Subject: Tracked remote-controlled flail mower for the hire fleet

Hello,

We hire out groundcare machines, and our customers keep asking for something to mow banks that are too steep to walk. Please design us a tracked, remote-controlled flail mower. We would take 200 a year. A different customer has it every week: it will hit kerbs and stumps, and then be hosed down. Our yard mechanics must be able to change wearing parts with hand tools.

It has to work on 35 degree banks in any direction, at 2.5 km/h or more, in wet grass, bramble and stems up to 15 mm. It should cut at least 750 mm wide, with the height adjustable from 30 to 80 mm. The operator must be able to raise the head from where he stands, to clear a 60 mm dropped kerb. There is no mains power on site, so it needs two hours of hard mowing between stops.

Two machines travel nose to tail on our trailers, which have 3.4 m of bed and carry 500 kg. So please keep it to 1,600 mm long and 200 kg dry. Gates limit the width to 1,200 mm. Our chargers and spares are 24 V, so the electrics should be too.

The flails must stand still within 5 seconds of a stop, and everything must stop if the radio signal is lost. Thrown stones must be held back as ISO 4254-12 asks.

We aim to pay about €9,000 each. I assume you have what firms in your trade have: foundries, a moulder, machining, forging, sheet and tube work, welding, coating, electronics assembly and the usual catalogue suppliers.

Regards,
Fleet purchasing

---

## What a 35 degree bank asks

I allow 6 kW for the rotor in brush and, on average, 1.5 kW for travel. My running weight estimate is 229 kg dry, or 236 kg with 10 l of petrol. That is already over the 200 kg asked, so I size for the heavier figure.

- **Climb, with a tenth for rolling:** 236 × 9.81 × (sin 35° + 0.1 cos 35°) = 1.52 kN.
- **Sprocket:** ten teeth on a 60 mm track pitch move 600 mm a turn, a radius of 95.5 mm. Each sprocket needs 1,520 × 0.0955 / 2 = 73 N m.
- **Grip:** with the head raised, 0.8 × 2.3 kN limits the push on an obstacle to about 1.8 kN on plain rubber tracks. The steel studs asked for below raise that.

## Choices that settle the layout

| Question | Option | At the brief's limits | Result |
|---|---|---|---|
| Energy | Battery only | 7.5 kW × 2 h = 15 kWh, about 100 kg of cells | half the permitted mass |
| | Petrol, hydraulic travel | two pumps, motors, hoses and a cooler | more cost and more to leak |
| | Petrol engine, electric travel | 7.5 kW engine, 55 A alternator | chosen |
| Rotor drive | Electric motor | 6 kW / 24 V = 250 A | heavy cables and controller |
| | One belt, engine to rotor | lifting 25° brings the centres 51 mm closer | belt goes slack |
| | Two belts through a shaft on the lift axis | centres stay constant | chosen |
| Track drive | Sprocket at idler height, 92 mm | the 128 mm motor hangs 28 mm off the ground | strikes stumps |
| | Raised sprocket, 260 mm | motor 196 mm off the ground | chosen |

## Track units that bolt on

Each side has a 24 V, 800 W gearmotor rated at 75 N m and 150 N m peak, at 84 rpm. A 56 mm key carries the torque: 75,000 / 12.5 / (48 × 3) = 42 MPa, and 83 MPa at the peak, under the 100 MPa usual for steel hubs. A bearing in the outer plate supports the shaft's far end, so the reducer doesn't carry the track pull alone.

Idlers and road rollers are nylon. Warm or wet nylon would let a bearing go, so each 6204 sits in a knurled steel cup. Each circlip stands 0.5 mm off its bearing, which lets the wheel grow. The front axle slides 40 mm on jack screws for tension. Four M12 bolts hold each unit to the chassis; they are reached with the outer plate off.

## Power through a head that lifts

The engine turns at 3,600 rpm. Pulleys of 100 and 118 mm give 3,050 rpm, and flail tips at 127 mm run at 41 m/s. Torque on the countershaft is 20 × 1.18 = 24 N m. A sprung jockey keeps the long belt tight; a second one, set by hand, tightens the short belt.

Where the long belt meets its pulley behind the head, a hand could reach the nip from below and from inboard. A folded aluminium pan, 2 mm thick, closes it there. With the machine on blocks, the pan drops off two M6 bolts for a new belt.

An electromagnetic clutch on the crankshaft brakes with 6 N m when its current fails. I estimate 2.5 s to standstill.

## A head that follows the ground

Sixteen sets of two Y-blades and one straight blade cover grass and stems. The head rides on a rear roller with four bolt positions. The lift rod pulls in a 78 mm slot, so the head floats while mowing.

Lifting a 65 kg head, centred about 300 mm ahead of the pivot, takes 65 × 9.81 × 0.3 / 0.238 = 0.8 kN. The 3 kN actuator has reserve for a clogged head, and its self-locking screw holds the load. At 10 mm/s a full lift takes 13 s, which is slow.

A curtain of 36 chains closes the front. A tube behind it keeps the chains out of the flails.

## Materials and processes at 200 a year

At this volume I avoid casting and pressing tools. Laser-cut sheet needs none.

| Pieces | Material | Process | What it asks of the shape |
|---|---|---|---|
| Chassis sides, head plates, arms | S355 | laser, some folded, welded | slots and square openings locate the parts |
| Beams, engine deck | S235 | beams sawn; deck laser-cut, folded, welded | closed sections for stiffness |
| Cage | S235 tube, 30 × 1.5 | bent, coped | one 75 mm bend radius |
| Hood, pods | DC01, 1 mm | laser, folded | flat facets, welded seams |
| Wheels | PA6 | turned | plain round profile, one groove |
| Wheel axles, countershaft, sprocket hubs | C45 | turned | shoulders; threaded ends on shafts |
| Sprocket | wear steel, 450 HB | laser | flat 10 mm ring on a turned hub |
| Blades | 42CrMo4 | laser, ground; Y-blades also bent | both edges ground, so they can be turned round |
| Control box, belt covers, nip pan, belly plate | aluminium 5052 | laser; all but the belly plate folded | folds stiffen thin, light sheet |
| Lamp bezels | ASA | injection moulded | flared sides release from the tool |

The engine sits on a box deck of 2 mm sheet with a welded floor. I estimate it rocks at 75 Hz or more, above the engine's 60 Hz. That needs a test.

Engine, alternator, gearmotors, clutch, actuator, tracks, belts and pulleys are bought. All six flanged bearing units are one size, UCF205.

## Wiring and stopping

Two 12 V, 20 Ah batteries lie at the tail as a counterweight. The control box hangs on rubber buffers, apart from the engine deck. Its cables leave forward through glands, and most run inside the chassis. The lift actuator's lead has a free loop that bends on more than four cable diameters.

A mushroom button, a lever switch on the rear hoop and the main breaker lie in one stop chain. Any of them drops the travel supply, clutch and lift, and earths the ignition. The control board does the same when the radio falls silent.

## Building and repairing it

Weldments are coated first. Engine and belt tensioner go on the chassis, then track units, batteries, cage, control box and lift actuator. The finished head is pinned on, the long belt is fitted, and nip pan, belly plate, pods and hood close the machine.

The head's left end plate is bolted, so the rotor slides out sideways through an arch 264 mm across. Each flail set hangs on one M10 bolt.

## Check against the brief

The changes still asked for below are not in the model that follows. Those for grip, engine size, chains, rear flap and belt nip hold up its release, and so does the tipping test.

- **Cut of 750 mm:** met, about 860 mm. The outer 60 mm of each track still rolls on uncut growth, so passes must overlap.
- **Height 30 to 80 mm:** met, with settings of 21, 44, 70 and over 90 mm.
- **60 mm kerb:** met on level ground, 67 mm under the roller at its lowest setting. As the tracks tip over the edge, the roller can touch the lower ground; that is to be tested.
- **35 degrees, drive:** just within the rating by calculation climbing straight, 73 of 75 N m with a tenth for rolling. The changes below add weight, so the finished machine must prove it. Heavier going or a turn on the slope draws on the 150 N m peak and is to be tested. At full speed and 80% efficiency the climb draws about 66 A at 24 V, so the batteries help the alternator. At 40 degrees it needs 79 N m, for short climbs only.
- **35 degrees, grip:** missed while mowing, and the machine would slide. The roller carries 65 × 300 / 190 = 103 kg, so the tracks grip with 0.8 × 133 × 9.81 × cos 35° = 0.86 kN; the climb needs 1.52 kN. A spring must carry most of the head and the tracks need steel studs; both have to be sized, also against tipping, and tested on wet grass. Studded tracks can push harder than the 2 kN at which the head's push bar yields, so that bar must be strengthened to suit.
- **35 degrees, engine oil supply:** to be tested, once the engine maker has stated the steady tilt it allows.
- **35 degrees, any direction:** missed downhill with the head raised. I estimate tipping at 32 degrees, so the limit there is 25. With the head on its roller, 35 is expected to hold; that is to be tested with the spring fitted. Tipping uphill and across isn't shown; it has to be worked out from the centre of gravity, then tried. Past 25 degrees nose-down, a tilt sensor on the control board blocks raising the head and, if it is up, slows the tracks gently to a halt until it is lowered, since a sudden stop could tip the machine. That limit is to be tested too, also with an emergency stop and with the radio lost, since both close the travel brakes at once.
- **2.5 km/h:** met on the level, 84 × 0.6 × 60 / 1,000 = 3.0 km/h. On the bank it needs the grip above, and 6 + 1.5 kW take all of the engine's 7.5 kW before the alternator's losses. With those added, the engine has to be sized again.
- **Two hours:** 7.4 kg of petrol / (7.5 kW × 0.35 kg/kWh) = 2.8 h, or 2.5 h with about 1 kW more for the alternator's losses; to be tested.
- **Stems of 15 mm:** to be tested.
- **Kerbs and stumps:** not shown. A blow at full speed brings 0.5 × 236 × 0.84² = 83 J; what the skids and the chains' tube can take has to be calculated.
- **Stop in 5 s:** 2.5 s estimated; to be tested. No sensor confirms that the rotor has stopped.
- **Radio loss:** provided for; to be tested.
- **ISO 4254-12:** missed. The curtain ends 71 mm above the ground, or about 145 mm at the highest cut. Longer chains, reset in height with the roller, must nearly reach the ground at every cut without trailing into the flails, with the tube behind them placed to suit. Their length and the tube's place have to be worked out and then tested. At the rear, 37 mm stay open between roller and shell, or 68 mm at the highest cut; a flap must close that gap. The pan closes the belt nip below and inboard, but with the head fully raised about 35 mm stays open at its front edge, which a lip on the head's pulley guard must close.
- **1,600 mm long:** missed by 1 mm at the 21 mm cut, where the head tips 4.2 degrees down: 681 + 920 = 1,601 mm. At the 44 mm cut it is 1,597 mm. The rear bumper must come forward by that millimetre and the welding tolerance. Two machines take 3,202 mm of the trailer's 3,400.
- **1,200 mm wide:** met, 1,089 mm over bolt heads.
- **200 kg dry:** missed, about 229 kg estimated. Two fuelled machines come to about 473 kg of the trailer's 500, before the few kilograms that these changes add to each, so a finished machine must be weighed. Would the buyer accept the extra weight?
- **24 V:** met: two 12 V batteries in series feed 24 V travel motors, lift, clutch and lamps.
- **Hosing down:** travel motors and lift are IP65, and the control box has a gasket; the whole machine is to be tested.
- **Hand tools:** met for blades, belts and rotor, whose fixings and covers are bolted. The track wheels' bearings are pressed in, so the yard changes those wheels whole.
- **200 a year:** about four a week, by processes that need little tooling. The welding hours aren't worked out yet, and must fit the shop.
- **€9,000:** not costed, which must be done before release. Laser-cut sheet, one size of flanged bearing and catalogue drives serve it.

design.py (build123d, millimetres) builds the pieces and their assembly, and ends with product, the parts list, where each made piece names the folder of its shop programs. Its other words: bodies: what moves as one, the first standing still; joins: how the copies of a body hold; joints: a tree, each at 0 in the pose drawn; loops: pins that close a linkage; couples: gears, screws, belts and cables; rolls: how it runs on the floor; springs: their two ends; cables: drawn only; order: each copy with the way it comes from, and how far; show: about six seconds of the product at work; along: threaded on before the wire is fixed; bends: pressed aside as the other moves; yearly: how many are made in a year; spec: the ratings, loads, sizes and flows of such a product; drives: what moves each axis. Part 1 of 5:

FILE: design.py
"""Tracked radio-controlled flail mower.

x runs across to the machine's left, y to the rear, z up. Pairs of numbers are (y, z) unless they say otherwise.
Plates that stand lengthwise are sketched in (y, z) and grow along x; round pieces turn about their own z.
"""
import math
from functools import cache

from build123d import *


UP = (Align.CENTER, Align.CENTER, Align.MIN)
DOWN = (Align.CENTER, Align.CENTER, Align.MAX)
SIDES = (-1, 1)  # right, left
CLEAR = {3: 3.4, 4: 4.5, 6: 6.6, 8: 9, 10: 11, 12: 13.5}  # ISO 273 medium
PITCH = {3: 0.5, 4: 0.7, 6: 1, 8: 1.25, 10: 1.5, 12: 1.75, 16: 2}
LEAD_IN = 0.5
EDGE_BREAK = 0.3  # brushes break the cut edges of large sheets; small pieces are tumbled instead
RELIEF_BREAK, RELIEF_ARC = 0.2, 6  # they take less off the short arcs at which a bend ends
FOAM_T, FOAM_GAP = 3, 2  # gasket and pad: free and squeezed

# Standard faces
SHAFT_D, SHAFT_FIT = 25, 24.98  # h7 in UCF205 inserts and in hubs
KEY_W, KEY_H, KEY_L, KEY_SINK, KEY_RISE, KEY_FROM_END = 8, 7, 25, 4, 3.3, 17  # DIN 6885 A
LONG_KEY_L = 56  # in a sprocket's hub it bears 42 MPa at the rated torque
END_THREAD = (10, 25)  # diameter and depth in shaft and axle ends
BEARING_BORE, BEARING_D, BEARING_W, BEARING_RIM = 20, 47, 14, 28.6  # 6204
CIRCLIP = (19, 1.2, 4)  # DIN 471 20: groove, thickness, lug
WASHER_D, WASHER_T = 30, 2.5  # ISO 7093 M10
CLINCH = (11, 4, 8.7, 0.9)  # self-clinching nut M6: body and its height, shank and its length

# Flanged bearing unit UCF205
UCF_A, UCF_E, UCF_HOLE, UCF_G = 95, 70, 12, 14  # flange: side, bolt spacing, hole, thickness
UCF_W, UCF_HUB, UCF_I, UCF_SEAT, UCF_BO = 68, 27, 16, 52, 17  # hub: diameter, height; insert: middle, seat, width
UCF_RIM, UCF_B, UCF_SHORT, UCF_END, GRUB = 33.7, 34.1, 14.3, 5, 6  # inner ring: outside, length, short end; grub screws: from the long end, size
UNIT_FOOT = UCF_I - UCF_SHORT
UNIT_HIGH = UNIT_FOOT + UCF_B

# Tracks
TRACK_X, TRACK_W, TRACK_T, TRACK_PITCH, TRACK_LINKS, TRACK_CORD = 420, 150, 14, 60, 33, 5.5
TREAD_H, TREAD_W, TREAD_SLANT = 12, 17, 17
HORN_H, HORN_X, POCKET = 20, 15, (30, 11, 15)  # guide horns; drive pockets long, deep, wide
IDLER_R, ROAD_R, SPROCKET_R = 66, 52, 90
FRONT_IDLER, REAR_IDLER, SPROCKET = (-6, 92), (709, 92), (428, 260)
ROAD_ROLLERS = [(216, 78), (473, 78)]
STAYS, STAY_D = [(300, 205), (570, 205)], 16
WHEEL_W, WHEEL_GROOVE, WHEEL_BORE = 84, (48, 60), 40  # groove: wide, diameter of its floor
CUP_D, CUP_L, CUP_GRIP, BEARING_SEAT = 51, 16, 0.1, 46.98  # a knurled steel cup holds each bearing, since warm or wet nylon would let it go
AXLE_L, AXLE_WAIST, AXLE_SEAT = 132, 25, 19.98  # g6 in the 6204, whose inner ring stands still and can slide
WHEEL_FLOAT = 0.5  # between each bearing and its circlip: the nylon grows when it is wet or warm
INNER_T, OUTER_T, OUTER_LIP = 4, 2.5, 18
INNER_X, OUTER_X = TRACK_X - AXLE_L / 2 - INNER_T, TRACK_X + AXLE_L / 2
INNER_PLATE = [(-32, 40), (736, 40), (736, 132), (456, 326), (404, 326), (-32, 130)]
TRACK_PLATE = [(-32, 42), (736, 42), (736, 132), (448, 324), (412, 324), (-32, 129)]
TRACK_LIPS = {0: (4, 764), 2: (4, 284), 4: (60, 480)}  # the edges of the outer plate that are folded out, from and to
TRACK_WINDOWS = [(114, 118, 32, 48), (280, 119, 32, 48), (586, 119, 32, 48), (432, 160, 132, 48)]  # y, z, long, high
SPROCKET_HOLE, TENSION_TRAVEL = 72, (-10, 30)
TEETH, TOOTH, SPROCKET_T = 10, (10, 24, 16), 10  # tooth: high, wide at root and tip
HUB_D, HUB_FLANGE, HUB_BOLTS, HUB_PCD = 44, (88, 10), 5, 72
BLOCK, BLOCK_OFF, JACK_L, JACK_TILT = (33, 26, 12), 98, 120, 8  # tension block, from the axle; its screw, of which the outer one points at a window
MOTOR_D, MOTOR_SPIGOT, MOTOR_COLLAR, MOTOR_SHAFT = 128, 70, 40, 133
HUB_L = OUTER_X - UNIT_HIGH - INNER_X - MOTOR_COLLAR  # the shaft's end bolt clamps the outer bearing's ring and the hub against the collar

# Chassis
SIDE_X, SIDE_T = 306.5, 2.5
SIDE = [(-65, 105), (740, 105), (815, 180), (815, 375), (320, 375), (150, 505), (40, 505), (-65, 385)]
SIDE_WINDOWS = [(220, 235, 230, 110), (620, 252, 190, 116), (100, 368, 190, 106), (445, 148, 210, 46), (768, 228, 46, 80), (245, 142, 130, 42), (250, 340, 66, 56)]
BEAM, BEAM_WALL, BEAM_R = 40, 2, 4
CROSS_BEAMS, FRONT_BEAM, LIFT_BEAM = [(130, 135), (600, 135)], (-45, 135), (120, 472)
PAD, PAD_BOLTS = (104, 50, 12), 72
DECK, DECK_T, DECK_FLOOR_T = [(440, 328), (440, 365), (705, 365), (705, 328)], 2, 1.2  # welded shut: the engine rocks on it at 75 Hz or more, above its own 60
CHANNEL_W, CHANNEL_T, SOCKET_HOLE, ENGINE_SLIDE = 135, 3, 28, 12  # the channel lies inside it, under the engine's feet
APRON, APRON_T = (-65, 172, 396), 1.2  # y, lower and upper edge
NIP_GUARD, NIP_GUARD_X = [(-65, 172), (-98, 172), (-98, 235), (-140, 275), (-185, 275), (-185, 326), (-65, 326)], (172, 272)
NIP_GUARD_R = [0, 6, 20, 20, 6, 0, 0]
NIP_PAN, NIP_PAN_X, NIP_PAN_T = [(-67, 105), (-262, 105), (-262, 240), (-200, 300), (-67, 300)], (165, 276), 2  # bolted under the nip, clear of the head at every height
NIP_PAN_SIDE, NIP_BOLT_X = 230, (190, 245)  # upper edge of its outboard wall
BELLY_T, BELLY_BOLT_X, BELLY_DRAINS = 1.5, (-250, 0, 250), [(x, y) for x in (-280, 280) for y in (90, 540)]
HORN_AT = (-213, 348)  # x, z
BATTERY, BATTERY_Y = (77, 181, 167), 690  # they lie on their sides at the tail, as a counterweight to the head
TRAY_T, TRAY_LIPS, STRAP_T, STRAP_W, STRAP_FOOT = 1.5, (12, 25), 2, 30, 30  # lips: front, rear
TRAY_Z, TRAY_WINDOW = CROSS_BEAMS[1][1] + BEAM / 2, (250, 70, 130)  # window: from the middle, wide, long

# Cage
TUBE_D, TUBE_WALL, TUBE_R = 30, 1.5, 75
RAIL_X = SIDE_X + SIDE_T + TUBE_D / 2
RAIL = [(78, 197), (-168, 197), (9, 599), (432, 740), (650, 674), (795, 470), (795, 275)]
CROSS_TUBE = (396, 728)
HOOP_FOOT, HOOP_TOP, HOOP_TOP_X = (604, 688), (682, 835), 232
BUMPER_Z, BUMPER_END = 572, (905, 620)
FOOT, FOOT_BOLTS, FOOT_OFF = (70, 30, 8), 40, 28.3  # the plates by which the cage is bolted on
TAB_W, TAB_T, POD_TAB_T = 25, 6, 3
BEARER, BEARER_S = (20, 1.5, 3), 200  # the box tube under the middle of the hood: side, wall, corner
GUARD_T, GUARD_HOLE, GUARD_PITCH = 1.2, 5.5, 10
GUARD_EDGE, GUARD_TOP = [(-14, 212), (430, 466)], 490
GUARD_FIELDS = [[(-22, 228), (76, 286), (-62, 352), (-96, 268), (-70, 228)], [(98, 304), (128, 322), (128, 474), (-8, 474), (-52, 370)], [(158, 340), (312, 428), (312, 474), (158, 474)]]

# Hood and pods
PANEL_T, PANEL_R = 1, 2
HOOD_W, HOOD_L, HOOD_HOOK = 616, 394.5, (19.2, 24)
CHIN, CREASE, KNEE, PANEL_RETURN = (-74, 402), (-48, 495), (6, 602), 22
HOOD_SCREW_X, HOOD_SCREW_S, BROW_SCREW_S, CHIN_SCREW_S, CHIN_SCREW_X = 292, 65, 85, 26, (100, 248)
CYLINDER_SLOT = (74, 106, 464)  # wide, high, height of its middle
LAMP_X, LAMP_AT, LAMP_TILT, LAMP, LAMP_BODY, LAMP_RIM = 198, (-45, 539), 10, (86, 64), (78, 56, 40), 4
BEZEL_WALL, LAMP_BRACKET_T = 2.5, 2
LENS_RIBS, LENS_RIB_STEP = 9, 7
BADGE_D, BADGE_T, BADGE_S, BEACON_S, CAMERA_S, HOOD_LEAD_X, LOOP_GLAND = 66, 3, 62, 337, 42, 17, (122, 76)
POD_OUT, POD_IN, POD_NOSE, POD_NOSE_SPREAD = 435, 340.5, 362, 76
POD_FACE = dict(chin=(52, 520), waist=(532, 499), toe=(688, 388), heel=(760, 445), seam=(564, 574.2), peak=(408, 677), brow=(72, 565))
POD_EDGES = dict(under=("chin", "waist", 0.55), tail_under=("waist", "toe", 0.05), end=("toe", "heel", 0.6), rear=("heel", "peak", 0.64),
                 top=("peak", "brow", 0.55), front=("brow", "chin", 0.91), seam=("waist", "seam", 0.88))  # from, to, spread a millimetre inward
POD_FIX_Y, POD_LUG, POD_LUG_X = (75, 350), 26, 339.5
VENTS = dict(front=[(8, 14), (206, 14), (158, 72), (-34, 72)], rear=[(226, 14), (336, 14), (352, 72), (178, 72)])  # along and across the pod's top
VENT_T, VENT_LAP, VENT_HOLE, VENT_PITCH = 1, 6, 6, 9

# Head
HEAD_X, END_T, FLANGE_T = 463, 5, 8
ROTOR, TIP_R = (-489, 171), 127
SHELL, SHELL_T = [(-662, 273), (-584, 273), (-520, 322), (-432, 336), (-348, 245), (-348, 95)], 2
FRONT_BAR = [(-632, 221), (-677, 221), (-677, 275), (-647, 275)]
END_TOE = (-641, 93)
END_TOP = [(-666, 178), (-677, 226), (-677, 275), (-620, 275), (-566, 347), (-431, 355), (-324, 247)]
END_SLOT, SHAFT_HOLE = (-474, 112, 160, 14), 44
SKID, SKID_T, SKID_W, SKID_R, SKID_X = [(-318, 100), (-348, 20), (-597, 31), (-624, 64)], 5, 30, 10, 459
SKID_BOLTS, WEB_T = [(-365, 134), (-589, 132)], 4
FLANGE_BOLTS = [(-337, 185), (-430, 310), (-634, 196)]
DRIVE_ARM = [(-272, 345), (-101, 250), (-101, 163), (-135, 120), (-324, 107)]
CURTAIN, CHAINS, CHAIN_STEP, CHAIN = (-656, 247), 36, 25, (5, 35, 20, 5)  # chain: wire, pitch, width, links
BACKSTOP, BACKSTOP_TUBE = (-631, 116), (25, 1.5)  # between the skids, 12 off the flails: the chains swing back against it
ROLLER_D, ROLLER_WALL, ROLLER_X, ROLLER_HUB = 60, 2, 448, (17, 10)
ROLLER = (SKID_BOLTS[0][0], ROLLER_D / 2)  # it stands on the ground, 20 below the skids
ROLLER_STEP, ROLLER_SETTINGS = 16, (-1, 0, 1, 2)  # the holes in its brackets: cuts of 21 (on the skids), 44, 70 and 96
BRACKET_W, BRACKET_T, BRACKET_EYE, ROLLER_GUIDE, ROLLER_GUIDE_Z = 26, 6, 34, (12, 22), 75
ROLLER_FLOAT, ROTOR_FLOAT = 0.5, 1.5  # end play for the width of the welded head: at each end, at the free end
PUSH_Y, PUSH_D, PUSH_WALL, PUSH_R, PUSH_FOOT_T, SCREEN_T, SCREEN_Z = -557, 25, 2.5, 50, 3, 1.5, 376  # the tube yields at 2000 N, more than the tracks push
PUSH_X = HEAD_X + END_T + PUSH_FOOT_T + PUSH_D / 2
PUSH_HALF = [(PUSH_X, 312), (PUSH_X, 445), (378, 552)]  # x, z
PUSH_BOLTS = [(PUSH_Y, 328), (-514, 336)]
PUSH_SLEEVE = (12, 1.5)  # welded through the tube, so that the bolt cannot crush it
DIAMOND, DIAMOND_STEP, DIAMOND_ROWS = (19, 58), 33, [(495, 23), (463, 26), (431, 27)]
HITCH, HITCH_W, HITCH_NOTCH = [(-348, 182), (-222, 396)], 430, (90, 48)
HITCH_WING, HITCH_DRAIN = 100, 15  # a low wing of the hitch plate braces the countershaft arm, and its corner is cut off for water
RIB_NOSE, RIB_TOP, RIB_COPE, RIB_PLAY = 10, 150, 24, 0.3  # the arms run up the shell's back as ribs, the lift arms through slots in the hitch plate

# Rotor
ROTOR_D, ROTOR_WALL, ROTOR_X, STUB_FLANGE, STUB_SPIGOT, STUB_NECK, STUB_END = 76, 3, 434, 6, 14, 33, 510
JOURNAL_STOCK, JOURNAL_RELIEF = 0.3, (24.4, 3)  # stock a side; both journals are ground in line after welding, and then the rotor is balanced to G6.3
STUB_THREAD, STUB_WASHER = (16, 26), (30, 17, 3)  # ISO 7089 M16; the free end's bolt carries no torque, and is set with thread lock
STATIONS, STATION_STEP, PIVOT_R, LUG_T, LUG_R, LUG_GAP = 16, 53, 62, 5, 14, 13.4
BLADE_W, BLADE_T, BLADE_L, BLADE_HOLE, BLADE_LAND, BLADE_BEVEL, BLADE_EDGE = 36, 4, 63, 15.5, 0.5, 30, 26
Y_SHANK, Y_WING, Y_ANGLE, Y_R, Y_RUN_OUT, SLEEVE_D, SLEEVE_BORE = 32, 44, 45, 10, 15, 15, 10.2
WRAP_D, WRAP_WALL, WRAP_L, WRAP_DISC = 127, 2, 24, (118, 3)

# Lift
PIVOT, LIFT_RANGE, LIFT_TRAVEL = (-175, 195), (-25, 4.2), (-131, 0)
ARM_X, ARM_T, BOSS_D, BOSS_L, BUSH, PLATE_T = 130, 5, 40, 34, (20, 23, 16.5, 30, 1.5), 6
FORK_GAP, LIFT_PIN_D, EYE_PIN_D, PIN_PLAY = 38, 20, 12, 0.08
FLAG_T, FLAG_REACH, FLAG_TURNS = 4, 24, dict(pivot=-25, cylinder=40)  # a bolted flag keeps each pin in and from turning
CYLINDER_PIN, MAST_EYE, EYE_GAP, MAST_T = (66, 472), (-380, 405), 31, 4
FLOAT, SHOULDER_L = (-18, 60), 40  # the rod's pin, ISO 7379, runs in a slot: the roller can sink 14 and ride 45 up, and the flails 70, without lifting the tracks
FLOAT_SLOT_W = 12.6  # the pin slides freely in both masts once they are welded and coated
LIFT_STOP, STOP_BAR, TAIL = (-122, 160), (16, 50), (68, 28)  # each arm's tail meets a bar in its fork, a degree past the top of the lift
LOOP_R, LOOP_REACH, LOOP_RISE = 45, 90, 80  # the slack loop of the cylinder's lead: radius; its corners, from the panel and above the tube. Through the whole swing it bends on over four diameters
CYLINDER = dict(closed=338, stroke=135, pin=12.2, eye=30, rod=30, tube=64, motor=58, off=70, can=-80, gear=50)  # closed, its end switch ends the lift before the stops do

# Engine and belts
ENGINE_X, CRANK, CRANK_L, CRANK_COLLAR = 150, (570, 495), 88.5, 7
ENGINE_FEET = [(x, y) for x in (-45, -140) for y in (-85, 110)]  # x, y from the crankshaft's flange
FUEL_CAP = (-60, 574, 776)  # ahead of the hoop and its switch's stud, so that it lifts off and a funnel goes in
ALTERNATOR, ALTERNATOR_EARS, ALTERNATOR_PULLEY, WALL_T = (314, 470), 82, 60, 4
WALL = [(140, 452), (290, 362), (440, 334), (440, 420), (350, 578), (272, 578), (140, 492)]
SMALL_PULLEY, LARGE_PULLEY, PULLEY_L, PULLEY_LIP, PULLEY_HUB, PULLEY_WEB = 100, 118, 36, 2, 46, 10  # pitch diameters; the rotor turns at 3050 rpm
GROOVE_W, GROOVE_DEEP, GROOVE_STEP, GROOVE_ANGLE, GROOVE_RIM, GROOVE_FIRST = 13, 12, 15.88, 34, 3, 11  # ISO 5291, section AJ, for banded belts
ENGINE_PULLEY_L, BELT_H, BELT_BACK = 23, 8, 5.5
TWIN = (GROOVE_FIRST, GROOVE_FIRST + GROOVE_STEP)
CLUTCH_X, CLUTCH_PULLEY = ENGINE_X + CRANK_COLLAR + ENGINE_PULLEY_L, 23  # from the clutch's inner end to the middle of its belt
MAIN_BELT_X = CLUTCH_X + CLUTCH_PULLEY
INNER_PULLEY_X = MAIN_BELT_X + sum(TWIN) / 2
OUTER_PULLEY_X = HEAD_X + END_T + UNIT_HIGH
ROTOR_BELT_X = OUTER_PULLEY_X + sum(TWIN) / 2
SHAFT_ARM_X = INNER_PULLEY_X + UNIT_HIGH
SHAFT_START, SHAFT_END = INNER_PULLEY_X - PULLEY_L + LEAD_IN, OUTER_PULLEY_X + PULLEY_L - LEAD_IN
SHAFT_GUARD, COUNTERSHAFT_D = (48, 1.5), 30  # between its bearings the shaft is thicker, and the end bolts clamp pulley and ring against that shoulder
PULLEY_GUARD, PULLEY_GUARD_L, PULLEY_GUARD_T = [(-165, 315), (-225, 268), (-256, 222), (-256, 165), (-219, 126)], 71, 2
JOCKEY_D, JOCKEY_W, JOCKEY_FOOT, JOCKEY_HEAD = 135, 36, 22, 14.5  # 1.35 times the small pulley, as a belt's back asks; the hub's ends, from the wheel's middle
ROTOR_JOCKEY, ROTOR_JOCKEY_TRAVEL = (-308, 248), (-23, 14)  # lowered, it takes up 24 of belt; taken off, it leaves 26 of slack

# Clutch and brake. Without current its springs brake with 6 N m, which stops the rotor in 2.5 s.
CLUTCH_D, CLUTCH_L, CLUTCH_HUB, CLUTCH_FACES = 144, 82, 45, (42, 60)  # the armature and its rotor lie between the faces
CLUTCH_BEARING = (62, 66, 78)  # the field rides on it: diameter, from, to
CLUTCH_TAB, CLUTCH_STOP_R = (30, 112, 4), 97  # a bolt stands loose in the slot of the field's tab
CLUTCH_STOP = (CRANK[0], CRANK[1] - CLUTCH_STOP_R)

# The main belt's sprung jockey. It keeps 200 to 310 N in the slack run over 27 of stretch; the engine's slots add 11 either way.
JOCKEY_PIVOT, JOCKEY_ARM, JOCKEY_ANGLE, JOCKEY_RANGE = (260, 464), (167, 34, 6), 19.5, (-13.5, 8.5)  # arm: long, wide, thick
JOCKEY_ARM_X, JOCKEY_WALL_X, JOCKEY_WALL_T = MAIN_BELT_X + JOCKEY_FOOT, 272, 4
JOCKEY_WALL = [(140, 452), (224, 440), (230, 282), (268, 282), (400, 334), (440, 334), (440, 365), (655, 365), (655, 412), (470, 412), (394, 470), (380, 532), (350, 576), (320, 576),
               (262, 498), (140, 492)]
JOCKEY_WALL_WINDOW = [(256, 426), (262, 322), (404, 370), (416, 404), (366, 444)]
SPRING_D, SPRING_WIRE, SPRING_COILS, SPRING_FREE = 32, 4, 26, 168  # 4.6 N/mm, 360 N as it stands; lengths count to the middle of the hooks' wire
SPRING_ANCHOR, SPRING_REACH, SPRING_GROOVE = (250, 300), 110, (12, 5)
BELT_GUARD, BELT_GUARD_H = [(432, 380), (660, 380), (660, 572), (610, 622), (300, 622), (300, 572), (320, 494), (432, 494)], 124
BELT_GUARD_BOLTS = [(455, 396), (638, 396), (335, 558)]

# Belt cover
COVER, COVER_H, COVER_T = [(-522, 104), (-138, 127), (-106, 165), (-106, 245), (-275, 338), (-342, 338), (-522, 244), (-558, 205), (-558, 140)], 90, 1.5
COVER_POSTS, COVER_POST_D, POST_THREAD = [(-412, 160), (-243, 160)], 16, (8, 20)

# Control box; places in it are (x, z)
BOX, BOX_T, BOX_Z, BOX_LIP = (500, 196, 95), 2, 388, 24
BOX_Y, LID_SPACER_D, LID_LIP, LIP_HOLE = 745, 12, 12, 13
BUFFER, BUFFER_STUD, BUFFER_TAP = (25, 20, 2), 18, 6  # it hangs on four rubber buffers, apart from the engine's deck: diameter, height, plate
BUFFER_X, BUFFER_Z, BUFFER_STEP, BOX_BRACKET = BOX[0] / 2 + LIP_HOLE, 380, 140, (61, 30, 176, 2.5)  # bracket: across, along, high, thick
BUFFERS = [(s * BUFFER_X, BUFFER_Z + up * BUFFER_STEP / 2) for s in SIDES for up in SIDES]
LID_BOLTS = [*((s * (BOX[0] / 2 + LIP_HOLE), BOX_Z + z) for s in SIDES for z in (-60, 60)), *((x, BOX_Z + s * (BOX[1] / 2 + LIP_HOLE)) for s in SIDES for x in (-150, 0, 150))]
CONTROLLERS, CONTROLLER, CONTROLLER_EARS = [(-198, 388), (198, 388)], (80, 130, 42), 150
BOARD_AT, BOARD, BOARD_T, BOARD_R, BOARD_HOLES, STANDOFF = (-55, 420), (160, 100), 1.6, 3, (150, 90), (4.2, 8)
CONTACTOR_AT, CONTACTOR_EARS, RECEIVER_AT, RECEIVER_EARS = (90, 420), 64, (88, 352), 66
FEED_FUSE_AT, FEED_FUSE, FEED_FUSE_EARS = (136, 408), (20, 40, 22), 56
GLAND_STEP, GLANDS_Z = 35, 310  # in the wall that faces the engine, so that the cables leave under the deck
GLANDS_X = {name: (k - 4) * GLAND_STEP for k, name in enumerate(("front", "right_motor", "minus", "engine", "starter", "plus", "left_motor", "clutch", "hoop"))}
LOOM_D, LEAD_D, SWITCH_LEAD_D = 13, 9, 7  # each gland's insert grips its cable
GLANDS_FOR = {LOOM_D: ("front", "right_motor", "left_motor"), LEAD_D: ("minus", "engine", "starter", "plus"), SWITCH_LEAD_D: ("clutch", "hoop")}
FITTINGS_Y, STOP_X, BREAKER_X, AERIAL_X = BOX_Y + 56, -140, 138, -80
SEAL_T, SEAL_GAP = 1.2, 1  # rubber washers under the aerial and the breaker's nut: free and squeezed
PLUGS = dict(front=(29, -42), clutch=(62, -42), engine=(-20, -42), hoop=(-48, -42), receiver=(-72, -26), supply=(-72, 0), contactor=(-72, 24), left_motor=(-52, 43), right_motor=(72, -10),
             stop=(72, 22))  # on the board
JUNCTION_AT, JUNCTION, JUNCTION_EARS, HORN_LEAD = (-185, 250), (70, 80, 30), 100, (-272, 274)  # the front loom's plug, behind the apron


# ---------------------------------------------------------------- places and outlines


def across(x, at=(0, 0), way=1, turn=0):
    """A frame at (x, y, z) whose z points across the machine, to the left or (way -1) to the right."""
    return Pos(x, *at) * Plane.YZ.location * Rot(0, 0 if way > 0 else 180, 0) * Rot(0, 0, turn)


def outward(side, x, at, turn=0):
    """A frame x from the middle on that side, whose z points away from the middle."""
    return across(side * x, at, side, turn)


def inward(side, x, at):
    return across(side * x, at, -side)


def flat(side, x, thickness):
    """Where a lengthwise plate lies whose inner face is x from the middle."""
    return across(x if side > 0 else -x - thickness)


def slope(start, end):
    """The plane through two lines across the machine: its y runs from start to end, its z out of the top or front."""
    return Plane(origin=(0, *start), x_dir=(1, 0, 0), z_dir=(0, start[1] - end[1], end[0] - start[0]))


def on_slope(plane, along, out=0):
    point = plane.from_local_coords((0, along, out))
    return point.Y, point.Z


def heading(start, end):
    return math.degrees(math.atan2(end[1] - start[1], end[0] - start[0]))


def along_ray(start, angle, reach):
    return start[0] + reach * math.cos(math.radians(angle)), start[1] + reach * math.sin(math.radians(angle))


def beside(start, end, gap):
    """The line that runs gap to the right of start to end."""
    step = Vector(end[1] - start[1], start[0] - end[0]).normalized() * gap
    return (start[0] + step.X, start[1] + step.Y), (end[0] + step.X, end[1] + step.Y)


def crossing(first, second):
    a, b, c, d = (Vector(p) for p in (*first, *second))
    point = a + (b - a) * ((c - a).cross(d - c).Z / (b - a).cross(d - c).Z)
    return point.X, point.Y


def level(z):
    return (0, z), (1, z)


def shifted(points, gap):
    """The polyline that runs gap to the right of points."""
    lines = [beside(a, b, gap) for a, b in zip(points, points[1:])]
    return [lines[0][0], *(crossing(a, b) for a, b in zip(lines, lines[1:])), lines[-1][1]]


def grown(outline, gap):
    """An anticlockwise outline, larger by gap all round."""
    return shifted([outline[-1], *outline, outline[0]], gap)[1:-1]


def square(at, side=UCF_E):
    return [(at[0] + a * side / 2, at[1] + b * side / 2) for a in SIDES for b in SIDES]


def field(outline, pitch, stagger=True):
    """The middles of the holes that fill a convex anticlockwise outline."""
    rise = pitch * math.sqrt(3) / 2 if stagger else pitch
    edges = list(zip(outline, outline[1:] + outline[:1]))
    (x0, x1), (y0, y1) = ((min(v), max(v)) for v in zip(*outline))
    grid = [(x0 + (i + stagger * (j % 2) / 2) * pitch, y0 + j * rise) for j in range(int((y1 - y0) / rise) + 1) for i in range(int((x1 - x0) / pitch) + 1)]
    return [p for p in grid if all((Vector(b) - Vector(a)).cross(Vector(p) - Vector(a)).Z > -1e-6 for a, b in edges)]


def rounded(points, radius):
    """A polygon with round corners: one radius for all, or one for each."""
    turning = sum(Vector(a).cross(Vector(b)).Z for a, b in zip(points, [*points[1:], points[0]]))
    corners = list(zip(points, radius if isinstance(radius, list) else [radius] * len(points)))[:: 1 if turning > 0 else -1]
    with BuildSketch() as sketch:
        Polygon(*(p for p, _ in corners), align=None)
        for point, r in corners:
            if r:
                fillet(sketch.vertices().sort_by_distance(point)[0], r)
    return sketch.sketch


def holes(points, diameter):
    with Locations(*points):
        Circle(diameter / 2, mode=Mode.SUBTRACT)


def windows(sizes, radius):
    for x, y, long, high in sizes:
        with Locations((x, y)):
            RectangleRounded(long, high, radius, mode=Mode.SUBTRACT)


def slot(at, travel, width, rotation=0):
    with Locations(at):
        SlotCenterToCenter(travel, width, rotation, mode=Mode.SUBTRACT)


def cut_edges(sheet):
    """The edges round both faces of a flat or folded sheet."""
    faces_at = {}
    for face in sheet.faces():
        for edge in face.edges():
            faces_at.setdefault(edge, []).append(face)
    front, *others = sheet.faces().filter_by(GeomType.PLANE).sort_by(SortBy.AREA, reverse=True)
    skin = [front, min((f for f in others if f.normal_at().dot(front.normal_at()) < -0.999), key=lambda f: (f.center() - front.center()).length)]
    for face in skin:  # it runs on round the bends
        for edge in face.edges().filter_by(GeomType.LINE):
            skin += [f for f in faces_at[edge] if f not in skin and f.normal_at(edge @ 0.5).dot(face.normal_at(edge @ 0.5)) > 0.999]
    return [edge for edge, faces in faces_at.items() if len(faces) == 2 and sum(f in skin for f in faces) == 1]


def break_edges(sheet, edge):
    """Chamfers the sheet that is being built, and less where a bend ends in a relief; with no edge it stays as the laser leaves it."""
    if not edge:
        return
    edges = cut_edges(sheet.part)
    arcs = [e for e in edges if e.geom_type == GeomType.CIRCLE and e.length < RELIEF_ARC]
    chamfer([e for e in edges if e not in arcs], edge)
    left = [e for e in sheet.edges().filter_by(GeomType.CIRCLE) if any((e @ 0.5 - arc @ 0.5).length < 1 and e.distance_to(arc @ 0.5) < 1e-4 for arc in arcs)]
    if left:
        chamfer(left, RELIEF_BREAK)


def opening(diameter, thickness, edge):
    """A round hole through a sheet, broken at both mouths."""
    wall, mouth = [(diameter, edge), (diameter, thickness - edge)], diameter + 2 * edge
    return turned([(0, 0), *([(mouth, 0), *wall, (mouth, thickness)] if edge else wall), (0, thickness)])


def perforated(outline, hole, middles, thickness, edge):
    with BuildPart() as sheet:
        extrude(outline, thickness)
        break_edges(sheet, edge)
        with Locations(*middles):
            add(hole, mode=Mode.SUBTRACT, clean=False)
    return sheet.part


def bent_section(points, thickness, radius):
    """The section of a folded sheet: points run along one face, and the metal lies to their right."""
    turns = [(Vector(b) - Vector(a)).cross(Vector(c) - Vector(b)).Z for a, b, c in zip(points, points[1:], points[2:])]
    near = [0, *(radius + thickness * (t < 0) for t in turns), 0]
    far = [0, *(radius + thickness * (t > 0) for t in turns), 0]
    return rounded([*points, *shifted(points, thickness)[::-1]], near + far[::-1])


def folded(facets, folds, thickness, radius):
    """A sheet folded into facets. Each lists its corners on the outside, anticlockwise; folds names the pairs that
    hang together. Other edges that meet are seams, which stand open by a hair for the weld."""
    facets = {name: [Vector(p) for p in corners] for name, corners in facets.items()}
    edges = {name: list(zip(c, c[1:] + c[:1])) for name, c in facets.items()}
    normal = {name: sum((a.cross(b) for a, b in e), Vector()).normalized() for name, e in edges.items()}
    solids, spans = [], {}
    for name in facets:
        plane, lines, mates = Plane(origin=facets[name][0], z_dir=normal[name]), [], []
        for a, b in edges[name]:
            mate = next((n for n in facets for edge in edges[n] if n != name and all((p - a).cross(b - a).length < 1e-3 for p in edge)), None)
            back = 0
            if mate is not None:
                angle = normal[name].get_signed_angle(normal[mate], b - a)
                lean = math.tan(math.radians(abs(angle)) / 2)
                is_fold = (name, mate) in folds or (mate, name) in folds
                back = (radius + thickness * (angle > 0)) * lean if is_fold else thickness * lean + 0.15
            lines.append(beside(*(tuple(plane.to_local_coords(p))[:2] for p in (a, b)), -back))
            mates.append(mate)
        corners = [plane.from_local_coords(crossing(a, b)) for a, b in zip(lines[-1:] + lines, lines)]
        spans.update({(name, mate): (a, b) for mate, a, b in zip(mates, corners, corners[1:] + corners[:1])})
        solids.append(Solid.extrude(Face(Wire.make_polygon(corners)), -normal[name] * thickness))
    for first, second in folds:
        (a, b), (c, d) = spans[first, second], spans[second, first]
        way, out = (b - a).normalized(), normal[first]
        a, b = a + way * (max(0, (d - a).dot(way)) + thickness), b + way * (min(0, (c - b).dot(way)) - thickness)  # relieved at both ends
        angle = out.get_signed_angle(normal[second], way)
        hinge = Axis(a - out * (radius + thickness), way) if angle > 0 else Axis(a + out * radius, -way)
        solids.append(Solid.revolve(Face(Wire.make_polygon([a, b, b - out * thickness, a - out * thickness])), abs(angle), hinge))
    return solids[0].fuse(*solids[1:], tol=1e-5).clean()


def pan(outline, depth):
    """Facets and folds of a pan: its floor lies on z = 0, and a wall hangs from each edge."""
    walls = {k: [(*b, 0), (*a, 0), (*a, -depth), (*b, -depth)] for k, (a, b) in enumerate(zip(outline, outline[1:] + outline[:1]))}
    return {"floor": [(*p, 0) for p in outline], **walls}, [("floor", k) for k in walls]


def bent_tube(points, diameter, wall, radius):
    with BuildPart() as tube:
        with BuildLine() as path:
            FilletPolyline(*points, radius=radius)
        with BuildSketch(Plane(origin=Vector(points[0]), z_dir=Vector(points[1]) - Vector(points[0]))):
            Circle(diameter / 2)
            Circle(diameter / 2 - wall, mode=Mode.SUBTRACT)
        sweep(path=path.wire())
    return tube.part


def straight_tube(diameter, wall, length):
    with BuildPart() as tube:
        Cylinder(diameter / 2, length, align=UP)
        Hole(diameter / 2 - wall)
    return tube.part


def turned(profile):
    """Revolves (diameter, z) points about z."""
    with BuildPart() as piece:
        with BuildSketch(Plane.XZ):
            add(rounded([(d / 2, z) for d, z in profile], 0))
        revolve(axis=Axis.Z)
    return piece.part


def stepped(steps, start=0, bore=0):
    """(diameter, z) round a shaft of (diameter, length) steps, with a lead-in at both ends."""
    points, z = [], start
    for diameter, length in steps:
        points += [(diameter, z), (diameter, z + length)]
        z += length
    first, last = steps[0][0], steps[-1][0]
    return [(bore, start), (first - 2 * LEAD_IN, start), (first, start + LEAD_IN), *points[1:-1], (last, z - LEAD_IN), (last - 2 * LEAD_IN, z), (bore, z)]


def blind_thread(diameter, depth):
    """A tapped hole from z = 0 downward, with its run-out and the drill's point."""
    core, drilled = diameter - PITCH[diameter], depth + 3 * PITCH[diameter]
    return turned([(0, 0), (diameter, 0), (diameter, -depth), (core, -depth), (core, -drilled), (0, -drilled - 0.3 * core)])


def tap_ends(thread, top, bottom=None):
    with Locations(Pos(0, 0, top), *([] if bottom is None else [Pos(0, 0, bottom) * Rot(180, 0, 0)])):
        add(blind_thread(*thread), mode=Mode.SUBTRACT)


def key_seat(z):
    """Where a key lies on a shaft along z: in its +x side."""
    return Plane(origin=(SHAFT_D / 2 - KEY_SINK, 0, z), x_dir=(0, 0, 1), z_dir=(1, 0, 0))


def shaft_keyway(z, length=KEY_L):
    with BuildPart() as pocket:
        with BuildSketch(key_seat(z)):
            SlotOverall(length + 0.2, KEY_W)
        extrude(amount=KEY_H)
    return pocket.part


def hub_keyway(length):
    Box(SHAFT_D / 2 + KEY_RISE, KEY_W + 0.02, length, align=(Align.MIN, Align.CENTER, Align.MIN), mode=Mode.SUBTRACT)


def belt_line(wheels):
    """The closed line round (y, z, radius) wheels, anticlockwise; a negative radius lies outside the loop."""
    runs = []
    for (ay, az, ar), (by, bz, br) in zip(wheels, wheels[1:] + wheels[:1]):
        way = math.atan2(bz - az, by - ay) + math.asin((ar - br) / math.dist((ay, az), (by, bz)))
        out = Vector(math.sin(way), -math.cos(way))
        runs.append((Vector(ay, az) + out * ar, Vector(by, bz) + out * br))
    with BuildLine() as line:
        for (start, end), (following, _) in zip(runs, runs[1:] + runs[:1]):
            Line(start, end)
            TangentArc(end, following, tangent=end - start)
    return line.wire(), runs


HOOD_PLANE = Plane(origin=(0, *KNEE), x_dir=(1, 0, 0), z_dir=slope(*RAIL[2:4]).z_dir)  # the hood top's underside
BROW_PLANE, CHIN_PLANE, HITCH_PLANE = slope(CREASE, KNEE), slope(CHIN, CREASE), slope(*HITCH)


# ---------------------------------------------------------------- chassis

FOOT_PLACES = [((40, RAIL[0][1] + FOOT_OFF), 0), ((RAIL[-1][0] - FOOT_OFF, 320), 90)]  # middle and turn of the cage's feet
CAGE_BOLTS = [(y + s * FOOT_BOLTS / 2 * (not turn), z + s * FOOT_BOLTS / 2 * bool(turn)) for (y, z), turn in FOOT_PLACES for s in SIDES]
TRACK_BOLTS = [(y + s * PAD_BOLTS / 2, z) for y, z in CROSS_BEAMS for s in SIDES]


def beam_hole(*places):
    with Locations(*places):
        RectangleRounded(BEAM + 0.4, BEAM + 0.4, BEAM_R, mode=Mode.SUBTRACT)


def pin_holes(at, diameter, flag):
    holes([at], diameter + 0.2)
    holes([Vector(at) + Vector(FLAG_REACH, 0).rotate(Axis.Z, FLAG_TURNS[flag])], 6)


def make_chassis_side(edge=EDGE_BREAK):
    with BuildPart() as side:
        with BuildSketch():
            add(rounded(SIDE, 12))
            windows(SIDE_WINDOWS, 20)
            beam_hole(*CROSS_BEAMS)
            holes([SPROCKET], MOTOR_D + 10)
            holes(CAGE_BOLTS, CLEAR[8])
        extrude(amount=SIDE_T)
        break_edges(side, edge)
    return side.part


def beam(length, side=BEAM, wall=BEAM_WALL, corner=BEAM_R):
    with BuildPart() as tube:
        with BuildSketch():
            RectangleRounded(side, side, corner)
            RectangleRounded(side - 2 * wall, side - 2 * wall, corner - wall, mode=Mode.SUBTRACT)
        extrude(amount=length / 2, both=True)
    return tube.part


def make_cross_beam():
    return beam(2 * (INNER_X - PAD[2]))


def make_chassis_beam():
    return beam(2 * SIDE_X)


def make_track_pad():
    with BuildPart() as pad:
        with BuildSketch():
            RectangleRounded(*PAD[:2], 16)
            holes([(s * PAD_BOLTS / 2, 0) for s in SIDES], 12)
            holes([(0, 0)], 32)  # vents the beam
        extrude(amount=PAD[2])
    return pad.part


def make_pivot_lug():
    y, z = FRONT_BEAM
    with BuildPart() as lug:
        with BuildSketch():
            add(rounded([(y + 32, z - 32), (y + 32, z + 32), (y - 40, z + 32), (PIVOT[0] + 8, PIVOT[1] + 22), (PIVOT[0] - 12, PIVOT[1] - 20), (y - 32, z - 32)], [6, 6, 20, 0, 0, 20]))
            with Locations(PIVOT):
                Circle(25)
            beam_hole(FRONT_BEAM)
            pin_holes(PIVOT, LIFT_PIN_D, "pivot")
            holes([LIFT_STOP], STOP_BAR[0] + 0.2)
        extrude(amount=PLATE_T)
    return lug.part


def make_lift_stop():
    with BuildPart() as bar:
        Cylinder(STOP_BAR[0] / 2, STOP_BAR[1])
    return bar.part


def make_cylinder_lug():
    with BuildPart() as lug:
        with BuildSketch():
            y, z = LIFT_BEAM
            add(rounded([(y + 30, z - 30), (y + 30, z + 30), (y - 26, z + 30), (CYLINDER_PIN[0] - 16, z + 12), (CYLINDER_PIN[0] - 16, z - 12), (y - 26, z - 30)], 6))
            beam_hole(LIFT_BEAM)
            pin_holes(CYLINDER_PIN, EYE_PIN_D, "cylinder")
        extrude(amount=PLATE_T)
    return lug.part


ENGINE_BOLTS = [(ENGINE_X + x, CRANK[0] + y) for x, y in ENGINE_FEET]
CHANNEL_X, DECK_Y, DECK_L = sum(x for x, _ in ENGINE_BOLTS) / len(ENGINE_BOLTS), (DECK[0][0] + DECK[-1][0]) / 2, DECK[-1][0] - DECK[0][0]


def engine_slots(width, bolts=ENGINE_BOLTS):
    with BuildSketch() as sketch:
        with Locations(*bolts):
            SlotCenterToCenter(ENGINE_SLIDE, width, 90)
    return sketch.sketch


def make_engine_deck(edge=EDGE_BREAK):
    with BuildPart() as deck:
        with BuildSketch(Plane.YZ):
            add(bent_section(DECK, DECK_T, DECK_T))
        extrude(amount=SIDE_X, both=True)
        with BuildSketch(Plane.XY.offset(DECK[1][1])):
            add(engine_slots(CLEAR[10]))
        extrude(amount=-DECK_T, mode=Mode.SUBTRACT)
        break_edges(deck, edge)
    return deck.part


def make_deck_channel():
    low, top, half = DECK[0][1], DECK[1][1] - DECK_T, CHANNEL_W / 2
    with BuildPart() as channel:
        with BuildSketch(Plane.XZ.offset(-DECK_Y)):
            add(bent_section([(CHANNEL_X - half, low), (CHANNEL_X - half, top), (CHANNEL_X + half, top), (CHANNEL_X + half, low)], CHANNEL_T, CHANNEL_T))
        extrude(amount=DECK_L / 2 - 2 * DECK_T, both=True)
        with BuildSketch(Plane.XY.offset(top)):
            add(engine_slots(CLEAR[10]))
        extrude(amount=-CHANNEL_T, mode=Mode.SUBTRACT)
    return channel.part


def make_deck_floor(edge=EDGE_BREAK):
    with BuildPart() as floor:
        with BuildSketch():
            with Locations((0, DECK_Y)):
                Rectangle(2 * SIDE_X, DECK_L)
            add(engine_slots(SOCKET_HOLE), mode=Mode.SUBTRACT)
            with Locations((CHANNEL_X, DECK_Y)):
                with GridLocations(CHANNEL_W - CHANNEL_T, DECK_L / 3, 2, 3):
                    SlotOverall(40, CHANNEL_T - 0.5, 90, mode=Mode.SUBTRACT)  # for the plug welds to the channel
        extrude(amount=-DECK_FLOOR_T)
        break_edges(floor, edge)
    return floor.part


def make_alternator_wall(edge=EDGE_BREAK):
    y, z = ALTERNATOR
    with BuildPart() as wall:
        with BuildSketch():
            add(rounded(WALL, [0, 20, 0, 20, 20, 20, 0]))
            slot(ALTERNATOR, 16, 76)
            holes([(y, z - ALTERNATOR_EARS)], CLEAR[8])
            slot((y, z + ALTERNATOR_EARS), 32, 10)  # the alternator swings here to tighten its belt
            holes([(215, 468)], 74)
            holes([(392, 400)], 50)
        extrude(amount=WALL_T)
        break_edges(wall, edge)
    return wall.part


def make_apron(edge=EDGE_BREAK):
    _, low, high = APRON
    with BuildPart() as apron:
        with BuildSketch():
            with Locations((0, (low + high) / 2)):
                Rectangle(2 * SIDE_X, high - low)
            with Locations((MAIN_BELT_X, low)):
                RectangleRounded(56, 300, 10, mode=Mode.SUBTRACT)  # the main belt runs through here
            holes([HORN_AT], CLEAR[6])
            holes([HORN_LEAD], 10)
            holes([(JUNCTION_AT[0] + s * JUNCTION_EARS / 2, JUNCTION_AT[1]) for s in SIDES], CLEAR[4])
        extrude(amount=APRON_T)
        break_edges(apron, edge)
    return apron.part


def make_nip_guard():
    """It laps the head's pulley guard at every height of the head."""
    (inner, outer), low, top = NIP_GUARD_X, NIP_GUARD[0][1], NIP_GUARD[-1][1]
    with BuildPart() as guard:
        with BuildSketch(Plane.XZ.offset(-APRON[0])):
            add(bent_section([(inner, low), (inner, top), (outer - APRON_T, top)], APRON_T, PANEL_R))
        extrude(amount=APRON[0] - NIP_GUARD[-2][0])
        with BuildSketch(Plane.YZ):
            add(rounded(NIP_GUARD, NIP_GUARD_R))
        extrude(amount=outer, mode=Mode.INTERSECT)
    return guard.part


def make_nip_cheek():
    with BuildPart() as cheek:
        with BuildSketch():
            add(rounded(NIP_GUARD, NIP_GUARD_R))
        extrude(amount=-APRON_T)
    return cheek.part


HOOD_TAB = RAIL_X - TUBE_D / 2 - HOOD_SCREW_X
BELLY_Z = FRONT_BEAM[1] - BEAM / 2
BELLY_TABS = [Pos(x, y + way * (BEAM / 2 + HOOD_TAB), BELLY_Z) * Rot(0, 0, -90 * way) for (y, _), way in zip((FRONT_BEAM, *CROSS_BEAMS), (1, 1, -1)) for x in BELLY_BOLT_X]


NIP_TABS = [Pos(x, FRONT_BEAM[0] - BEAM / 2 - HOOD_TAB, BELLY_Z) * Rot(0, 0, 90) for x in NIP_BOLT_X]


def make_nip_pan():
    """It closes the main belt's nip below and at both sides, and comes off for a new belt."""
    (inner, outer), rear, front, top = NIP_PAN_X, NIP_PAN[0][0], NIP_PAN[1][0], NIP_PAN[-1][1]
    room = SHAFT_GUARD[0] / 2 + 9
    y, z = PIVOT[0] + room, PIVOT[1] - room
    with BuildPart() as guard:
        with BuildSketch(Plane.XZ.offset(-rear)):
            add(bent_section([(inner, top), (inner, BELLY_Z), (outer, BELLY_Z), (outer, NIP_PAN_SIDE)], NIP_PAN_T, PANEL_R))
        extrude(amount=rear - front)
        with BuildSketch(Plane.YZ):
            add(rounded(NIP_PAN, [0, 0, 10, 10, 0]))
        extrude(amount=outer + 2 * NIP_PAN_T, mode=Mode.INTERSECT)
        with BuildSketch(Plane.YZ.offset(outer)):  # the countershaft's guard passes here
            add(rounded([(front - 5, z), (y, z), (y, top), (front - 5, top)], [0, 10, 0, 0]))
        extrude(amount=2 * NIP_PAN_T, both=True, mode=Mode.SUBTRACT)
        with BuildSketch(Plane.XY.offset(BELLY_Z)):
            with Locations(*[(p.position.X, p.position.Y) for p in NIP_TABS]):
                Circle(CLEAR[6] / 2)
        extrude(amount=-NIP_PAN_T, mode=Mode.SUBTRACT)
    return guard.part


def make_belly_plate(edge=EDGE_BREAK):
    front, rear = FRONT_BEAM[0] - BEAM / 2, CROSS_BEAMS[1][0] + BEAM / 2
    with BuildPart() as plate:
        with BuildSketch():
            with Locations((0, (front + rear) / 2)):
                RectangleRounded(2 * SIDE_X - 3, rear - front, 6)
            windows([(s * ARM_X, front, FORK_GAP + 2 * PLATE_T + 6, 112) for s in SIDES], 4)
            holes([(p.position.X, p.position.Y) for p in BELLY_TABS], CLEAR[6])
            holes(BELLY_DRAINS, 20)
        extrude(amount=-BELLY_T)
        break_edges(plate, edge)
    return plate.part


STRAP_LEG_X = BATTERY[2] + 0.3 + STRAP_T
STRAP_BOLT_X = STRAP_LEG_X + STRAP_FOOT / 2 + STRAP_T
STRAP_HALF = [(STRAP_LEG_X + STRAP_FOOT, STRAP_T), (STRAP_LEG_X, STRAP_T), (STRAP_LEG_X, BATTERY[0] + FOAM_GAP + STRAP_T)]
STRAP = [*((-x, z) for x, z in STRAP_HALF), *STRAP_HALF[::-1]]


def make_battery_tray(edge=EDGE_BREAK):
    half, (front, rear) = BATTERY[1] / 2 + TRAY_T + 0.5, TRAY_LIPS
    with BuildPart() as tray:
        with BuildSketch(Plane.YZ):
            add(bent_section([(half, rear), (half, 0), (-half, 0), (-half, front)], TRAY_T, TRAY_T))
        extrude(amount=SIDE_X, both=True)
        with Locations(*[(s * STRAP_BOLT_X, 0) for s in SIDES]):
            Hole(CLEAR[6] / 2)
        with BuildSketch():  # drains, which also let a socket reach the engine's rear bolts
            add(engine_slots(SOCKET_HOLE, [(x, y - BATTERY_Y) for x, y in ENGINE_BOLTS if y > CRANK[0]]))
            with GridLocations(2 * TRAY_WINDOW[0], 0, 2, 1):
                RectangleRounded(*TRAY_WINDOW[1:], 20)
        extrude(amount=TRAY_T, mode=Mode.SUBTRACT)
        break_edges(tray, edge)
    return tray.part


def make_battery_strap():
    with BuildPart() as strap:
        with BuildSketch(Plane.XZ):
            add(bent_section(STRAP, STRAP_T, STRAP_T))
        extrude(amount=STRAP_W / 2, both=True)
        with Locations(*[(s * STRAP_BOLT_X, 0) for s in SIDES]):
            Hole(CLEAR[6] / 2)
    return strap.part


def make_box_bracket():
    wide, long, high, thick = BOX_BRACKET
    with BuildPart() as bracket:
        with BuildSketch():
            add(bent_section([(0, long), (0, 0), (-wide, 0)], thick, thick))
        extrude(amount=high / 2, both=True)
        fillet(bracket.edges().filter_by(Axis.Y).group_by(Axis.X)[0], 8)
        with BuildSketch(Plane.XZ):
            with Locations(*[(BUFFER_X - SIDE_X, s * BUFFER_STEP / 2) for s in SIDES]):
                Circle(CLEAR[6] / 2)
        extrude(amount=-thick, mode=Mode.SUBTRACT)
    return bracket.part


# ---------------------------------------------------------------- track units


def track_plate_holes():
    """The holes that both plates of a track unit have."""
    with BuildSketch() as sketch:
        with Locations(REAR_IDLER, *ROAD_ROLLERS, *STAYS, *square(SPROCKET)):
            Circle(CLEAR[10] / 2)
        with Locations((FRONT_IDLER[0] + sum(TENSION_TRAVEL) / 2, FRONT_IDLER[1])):
            SlotCenterToCenter(TENSION_TRAVEL[1] - TENSION_TRAVEL[0], CLEAR[10])
    return sketch.sketch


def make_inner_track_plate(edge=EDGE_BREAK):
    with BuildPart() as plate:
        with BuildSketch():
            add(rounded(INNER_PLATE, 15))
            add(track_plate_holes(), mode=Mode.SUBTRACT)
            holes([SPROCKET], MOTOR_SPIGOT + 0.3)
            holes(TRACK_BOLTS, CLEAR[12])
            windows([(345, 120, 180, 110), (470, 150, 50, 80), (222, 160, 44, 80), (565, 81, 100, 42), (134, 81, 56, 46)], 20)  # the last lets a spanner reach the tension screw
        extrude(amount=INNER_T)
        break_edges(plate, edge)
    return plate.part


def track_lip(length, edge):
    """Its root laps into the plate, whose edge is x = 0."""
    with BuildPart() as lip:
        with BuildSketch():
            add(bent_section([(-OUTER_T, OUTER_T), (OUTER_T, OUTER_T), (OUTER_T, OUTER_LIP)], OUTER_T, OUTER_T))
        extrude(amount=length)
        break_edges(lip, edge)
    return lip.part


def make_left_track_plate(edge=EDGE_BREAK):
    with BuildPart() as plate:
        with BuildSketch():
            add(rounded(TRACK_PLATE, [0, 0, 0, 20, 20, 0]))
            add(track_plate_holes(), mode=Mode.SUBTRACT)
            holes([SPROCKET], SPROCKET_HOLE)
            windows(TRACK_WINDOWS, 3)
        extrude(amount=OUTER_T)
        break_edges(plate, edge)
        for k, (start, end) in TRACK_LIPS.items():
            corner = Vector(TRACK_PLATE[k])
            way = (Vector(TRACK_PLATE[k + 1]) - corner).normalized()
            with Locations(Plane(origin=corner + way * end, x_dir=way.cross(Vector(0, 0, 1)), z_dir=-way).location):
                add(track_lip(end - start, edge))
    return plate.part


def make_right_track_plate(edge=EDGE_BREAK):
    with BuildPart() as plate:
        add(mirror(make_left_track_plate(edge), Plane.XY, mode=Mode.PRIVATE))
    return plate.part


def track_wheel(radius):
    half, (wide, floor), d, seat = WHEEL_W / 2, WHEEL_GROOVE, 2 * radius, CUP_D - CUP_GRIP
    side = [(WHEEL_BORE, half - CUP_L), (seat, half - CUP_L), (seat, half - 1), (seat + 2, half), (d - 4, half), (d, half - 2), (d, wide / 2), (floor, wide / 2)]
    return turned([*side, *((d, -z) for d, z in side[::-1])])

def make_bearing_cup():
    # Its straight knurl stands 0.3 proud and bites into the wheel; it is left off
    return turned([(BEARING_SEAT + 1, 0), (CUP_D, 0), (CUP_D, LEAD_IN - CUP_L), (CUP_D - 1, -CUP_L), (WHEEL_BORE + 2, -CUP_L), (WHEEL_BORE + 2, -BEARING_W), (BEARING_SEAT, -BEARING_W),
                   (BEARING_SEAT, -LEAD_IN)])


def make_idler():
    return track_wheel(IDLER_R)


def make_road_roller():
    return track_wheel(ROAD_R)


def make_wheel_axle():
    groove, clip, _ = CIRCLIP
    end = [(AXLE_SEAT, (AXLE_L - WHEEL_W) / 2 - WHEEL_FLOAT - clip - 0.1), (groove, clip + 0.1), (AXLE_SEAT, BEARING_W + WHEEL_FLOAT)]
    with BuildPart() as axle:
        add(turned(stepped([*end, (AXLE_WAIST, WHEEL_W - 2 * BEARING_W), *end[::-1]], -AXLE_L / 2)))
        tap_ends(END_THREAD, AXLE_L / 2, -AXLE_L / 2)
    return axle.part


def post(diameter, length, thread):
    with BuildPart() as bar:
        add(turned(stepped([(diameter, length)])))
        tap_ends(thread, length, 0)
    return bar.part


def make_track_stay():
    return post(STAY_D, AXLE_L, END_THREAD)


def make_tension_block():
    with BuildPart() as block:
        with BuildSketch():
            RectangleRounded(*BLOCK[:2], 1)
            holes([(0, 0)], 10)
        extrude(amount=BLOCK[2])
    return block.part


def make_sprocket():
    high, root, tip = TOOTH
    with BuildPart() as sprocket:
        with BuildSketch():
            Circle(SPROCKET_R)
            with PolarLocations(SPROCKET_R, TEETH):
                add(rounded([(-3, -root / 2 - 1), (high, -tip / 2), (high, tip / 2), (-3, root / 2 + 1)], [0, 3, 3, 0]))
            holes([(0, 0)], HUB_D + 0.3)
            holes(PolarLocations(HUB_PCD / 2, HUB_BOLTS).local_locations, CLEAR[8])
            holes(PolarLocations(65, TEETH).local_locations, 28)
        extrude(amount=SPROCKET_T)
    return sprocket.part


HUB_SEAT = TRACK_X - SPROCKET_T / 2 - INNER_X - MOTOR_COLLAR  # from the hub's inner end to the face that the sprocket lies on


def make_sprocket_hub():
    with BuildPart() as hub:
        add(turned(stepped([(HUB_D, HUB_SEAT - HUB_FLANGE[1]), HUB_FLANGE, (HUB_D, HUB_L - HUB_SEAT)], bore=SHAFT_D)))
        with PolarLocations(HUB_PCD / 2, HUB_BOLTS):
            Hole(8 / 2)
        hub_keyway(HUB_L)
    return hub.part


# ---------------------------------------------------------------- cage

HOOP_PLANE = slope(HOOP_FOOT, HOOP_TOP)
HOOP_H = math.dist(HOOP_FOOT, HOOP_TOP)
HOOP_END = crossing(((RAIL_X, 0), (HOOP_TOP_X, HOOP_H)), level(8))  # short of the rail's middle, so that it drops on
HOOP = [(-HOOP_END[0], HOOP_END[1]), (-HOOP_TOP_X, HOOP_H), (HOOP_TOP_X, HOOP_H), HOOP_END]
BUMPER_FOOT = crossing(RAIL[4:6], level(BUMPER_Z))
BUMPER = [(-RAIL_X, 0), *((s * RAIL_X, math.dist(BUMPER_FOOT, BUMPER_END)) for s in SIDES), (RAIL_X, 0)]
BUMPER_PLANE = slope(BUMPER_FOOT, BUMPER_END)
COPE_D = TUBE_D + 0.2


def rail_axes(plane, k):
    """The middle lines of both rails' straight k, as a tube that lies in plane sees them."""
    return [Axis(plane.to_local_coords(Vector(s * RAIL_X, *RAIL[k])), plane.to_local_coords(Vector(0, *RAIL[k + 1])) - plane.to_local_coords(Vector(0, *RAIL[k]))) for s in SIDES]


def coped(tube, axes):
    """Notches a tube's ends to the rails."""
    with BuildPart() as piece:
        add(tube)
        with Locations(*(Plane(origin=axis.position, z_dir=axis.direction).location for axis in axes)):
            Cylinder(COPE_D / 2, 1000, mode=Mode.SUBTRACT)
    return piece.part


def make_side_rail():
    return bent_tube(RAIL, TUBE_D, TUBE_WALL, TUBE_R)


CROSS_TUBE_L = 2 * (RAIL_X - 6)
CROSS_TUBE_COPES = [Axis((0, 0, CROSS_TUBE_L / 2 + s * RAIL_X), (1, 0, 0)) for s in SIDES]


def make_cross_tube():
    return coped(straight_tube(TUBE_D, TUBE_WALL, CROSS_TUBE_L), CROSS_TUBE_COPES)


HOOP_BOLT = Axis((0, HOOP_H, 0), (0, HOOP_PLANE.y_dir.Z, HOOP_PLANE.z_dir.Z))  # upright


def make_rear_hoop():
    with BuildPart() as hoop:
        add(coped(bent_tube(HOOP, TUBE_D, TUBE_WALL, TUBE_R), rail_axes(HOOP_PLANE, 3)))
        with Locations(Plane(origin=HOOP_BOLT.position, z_dir=HOOP_BOLT.direction).location):
            Cylinder(CLEAR[6] / 2, 2 * TUBE_D, mode=Mode.SUBTRACT)
    return hoop.part


def make_bumper():
    return coped(bent_tube(BUMPER, TUBE_D, TUBE_WALL, TUBE_R), rail_axes(BUMPER_PLANE, 4))


def make_cage_foot():
    with BuildPart() as foot:
        with BuildSketch():
            RectangleRounded(*FOOT[:2], 4)
            holes([(s * FOOT_BOLTS / 2, 0) for s in SIDES], 8)
        extrude(amount=FOOT[2])
    return foot.part


def tab(reach, hole, more=(), thickness=TAB_T):
    """A welded tab: its hole lies at the origin, its root reach further along x; more holes follow toward -x."""
    with BuildPart() as plate:
        with BuildSketch():
            tip = -max((0, *more)) - TAB_W / 2
            add(rounded([(tip, -TAB_W / 2), (reach, -TAB_W / 2), (reach, TAB_W / 2), (tip, TAB_W / 2)], [6, 0, 0, 6]))
            holes([(-x, 0) for x in (0, *more)], hole)
        extrude(amount=thickness)
    return plate.part


def make_hood_tab():
    return tab(HOOD_TAB, 6)


def make_hood_bearer():
    return beam(2 * RAIL_X - TUBE_D, *BEARER)


def make_panel_strip():
    return tab(RAIL_X - TUBE_D / 2 - CHIN_SCREW_X[1], 6, [CHIN_SCREW_X[1] - CHIN_SCREW_X[0]])


POD_TAB, POD_TAB_ROOT = 22, 8.3  # from the hole to the root; from there to the rail's middle


def make_pod_tab():
    return tab(POD_TAB, CLEAR[6], thickness=POD_TAB_T)


def make_pod_lug():
    return tab(POD_LUG, 6)


def make_side_guard(edge=EDGE_BREAK):
    _, corner, top = shifted(RAIL[:3], TUBE_D / 2)
    outline = [*GUARD_EDGE, (GUARD_EDGE[1][0], GUARD_TOP), crossing((corner, top), level(GUARD_TOP)), corner]
    middles = [p for f in GUARD_FIELDS for p in field(f, GUARD_PITCH)]
    return perforated(rounded(outline, [0, 6, 6, 0, TUBE_R - TUBE_D / 2]), opening(GUARD_HOLE, GUARD_T, edge), middles, GUARD_T, edge)


# ---------------------------------------------------------------- hood and pods

LAMP_PLANE = Plane(origin=(0, *LAMP_AT), x_dir=(1, 0, 0), z_dir=(0, -math.cos(math.radians(LAMP_TILT)), math.sin(math.radians(LAMP_TILT))))
BROW_AT_LAMP = Plane(LAMP_PLANE.location.inverse() * BROW_PLANE.location)
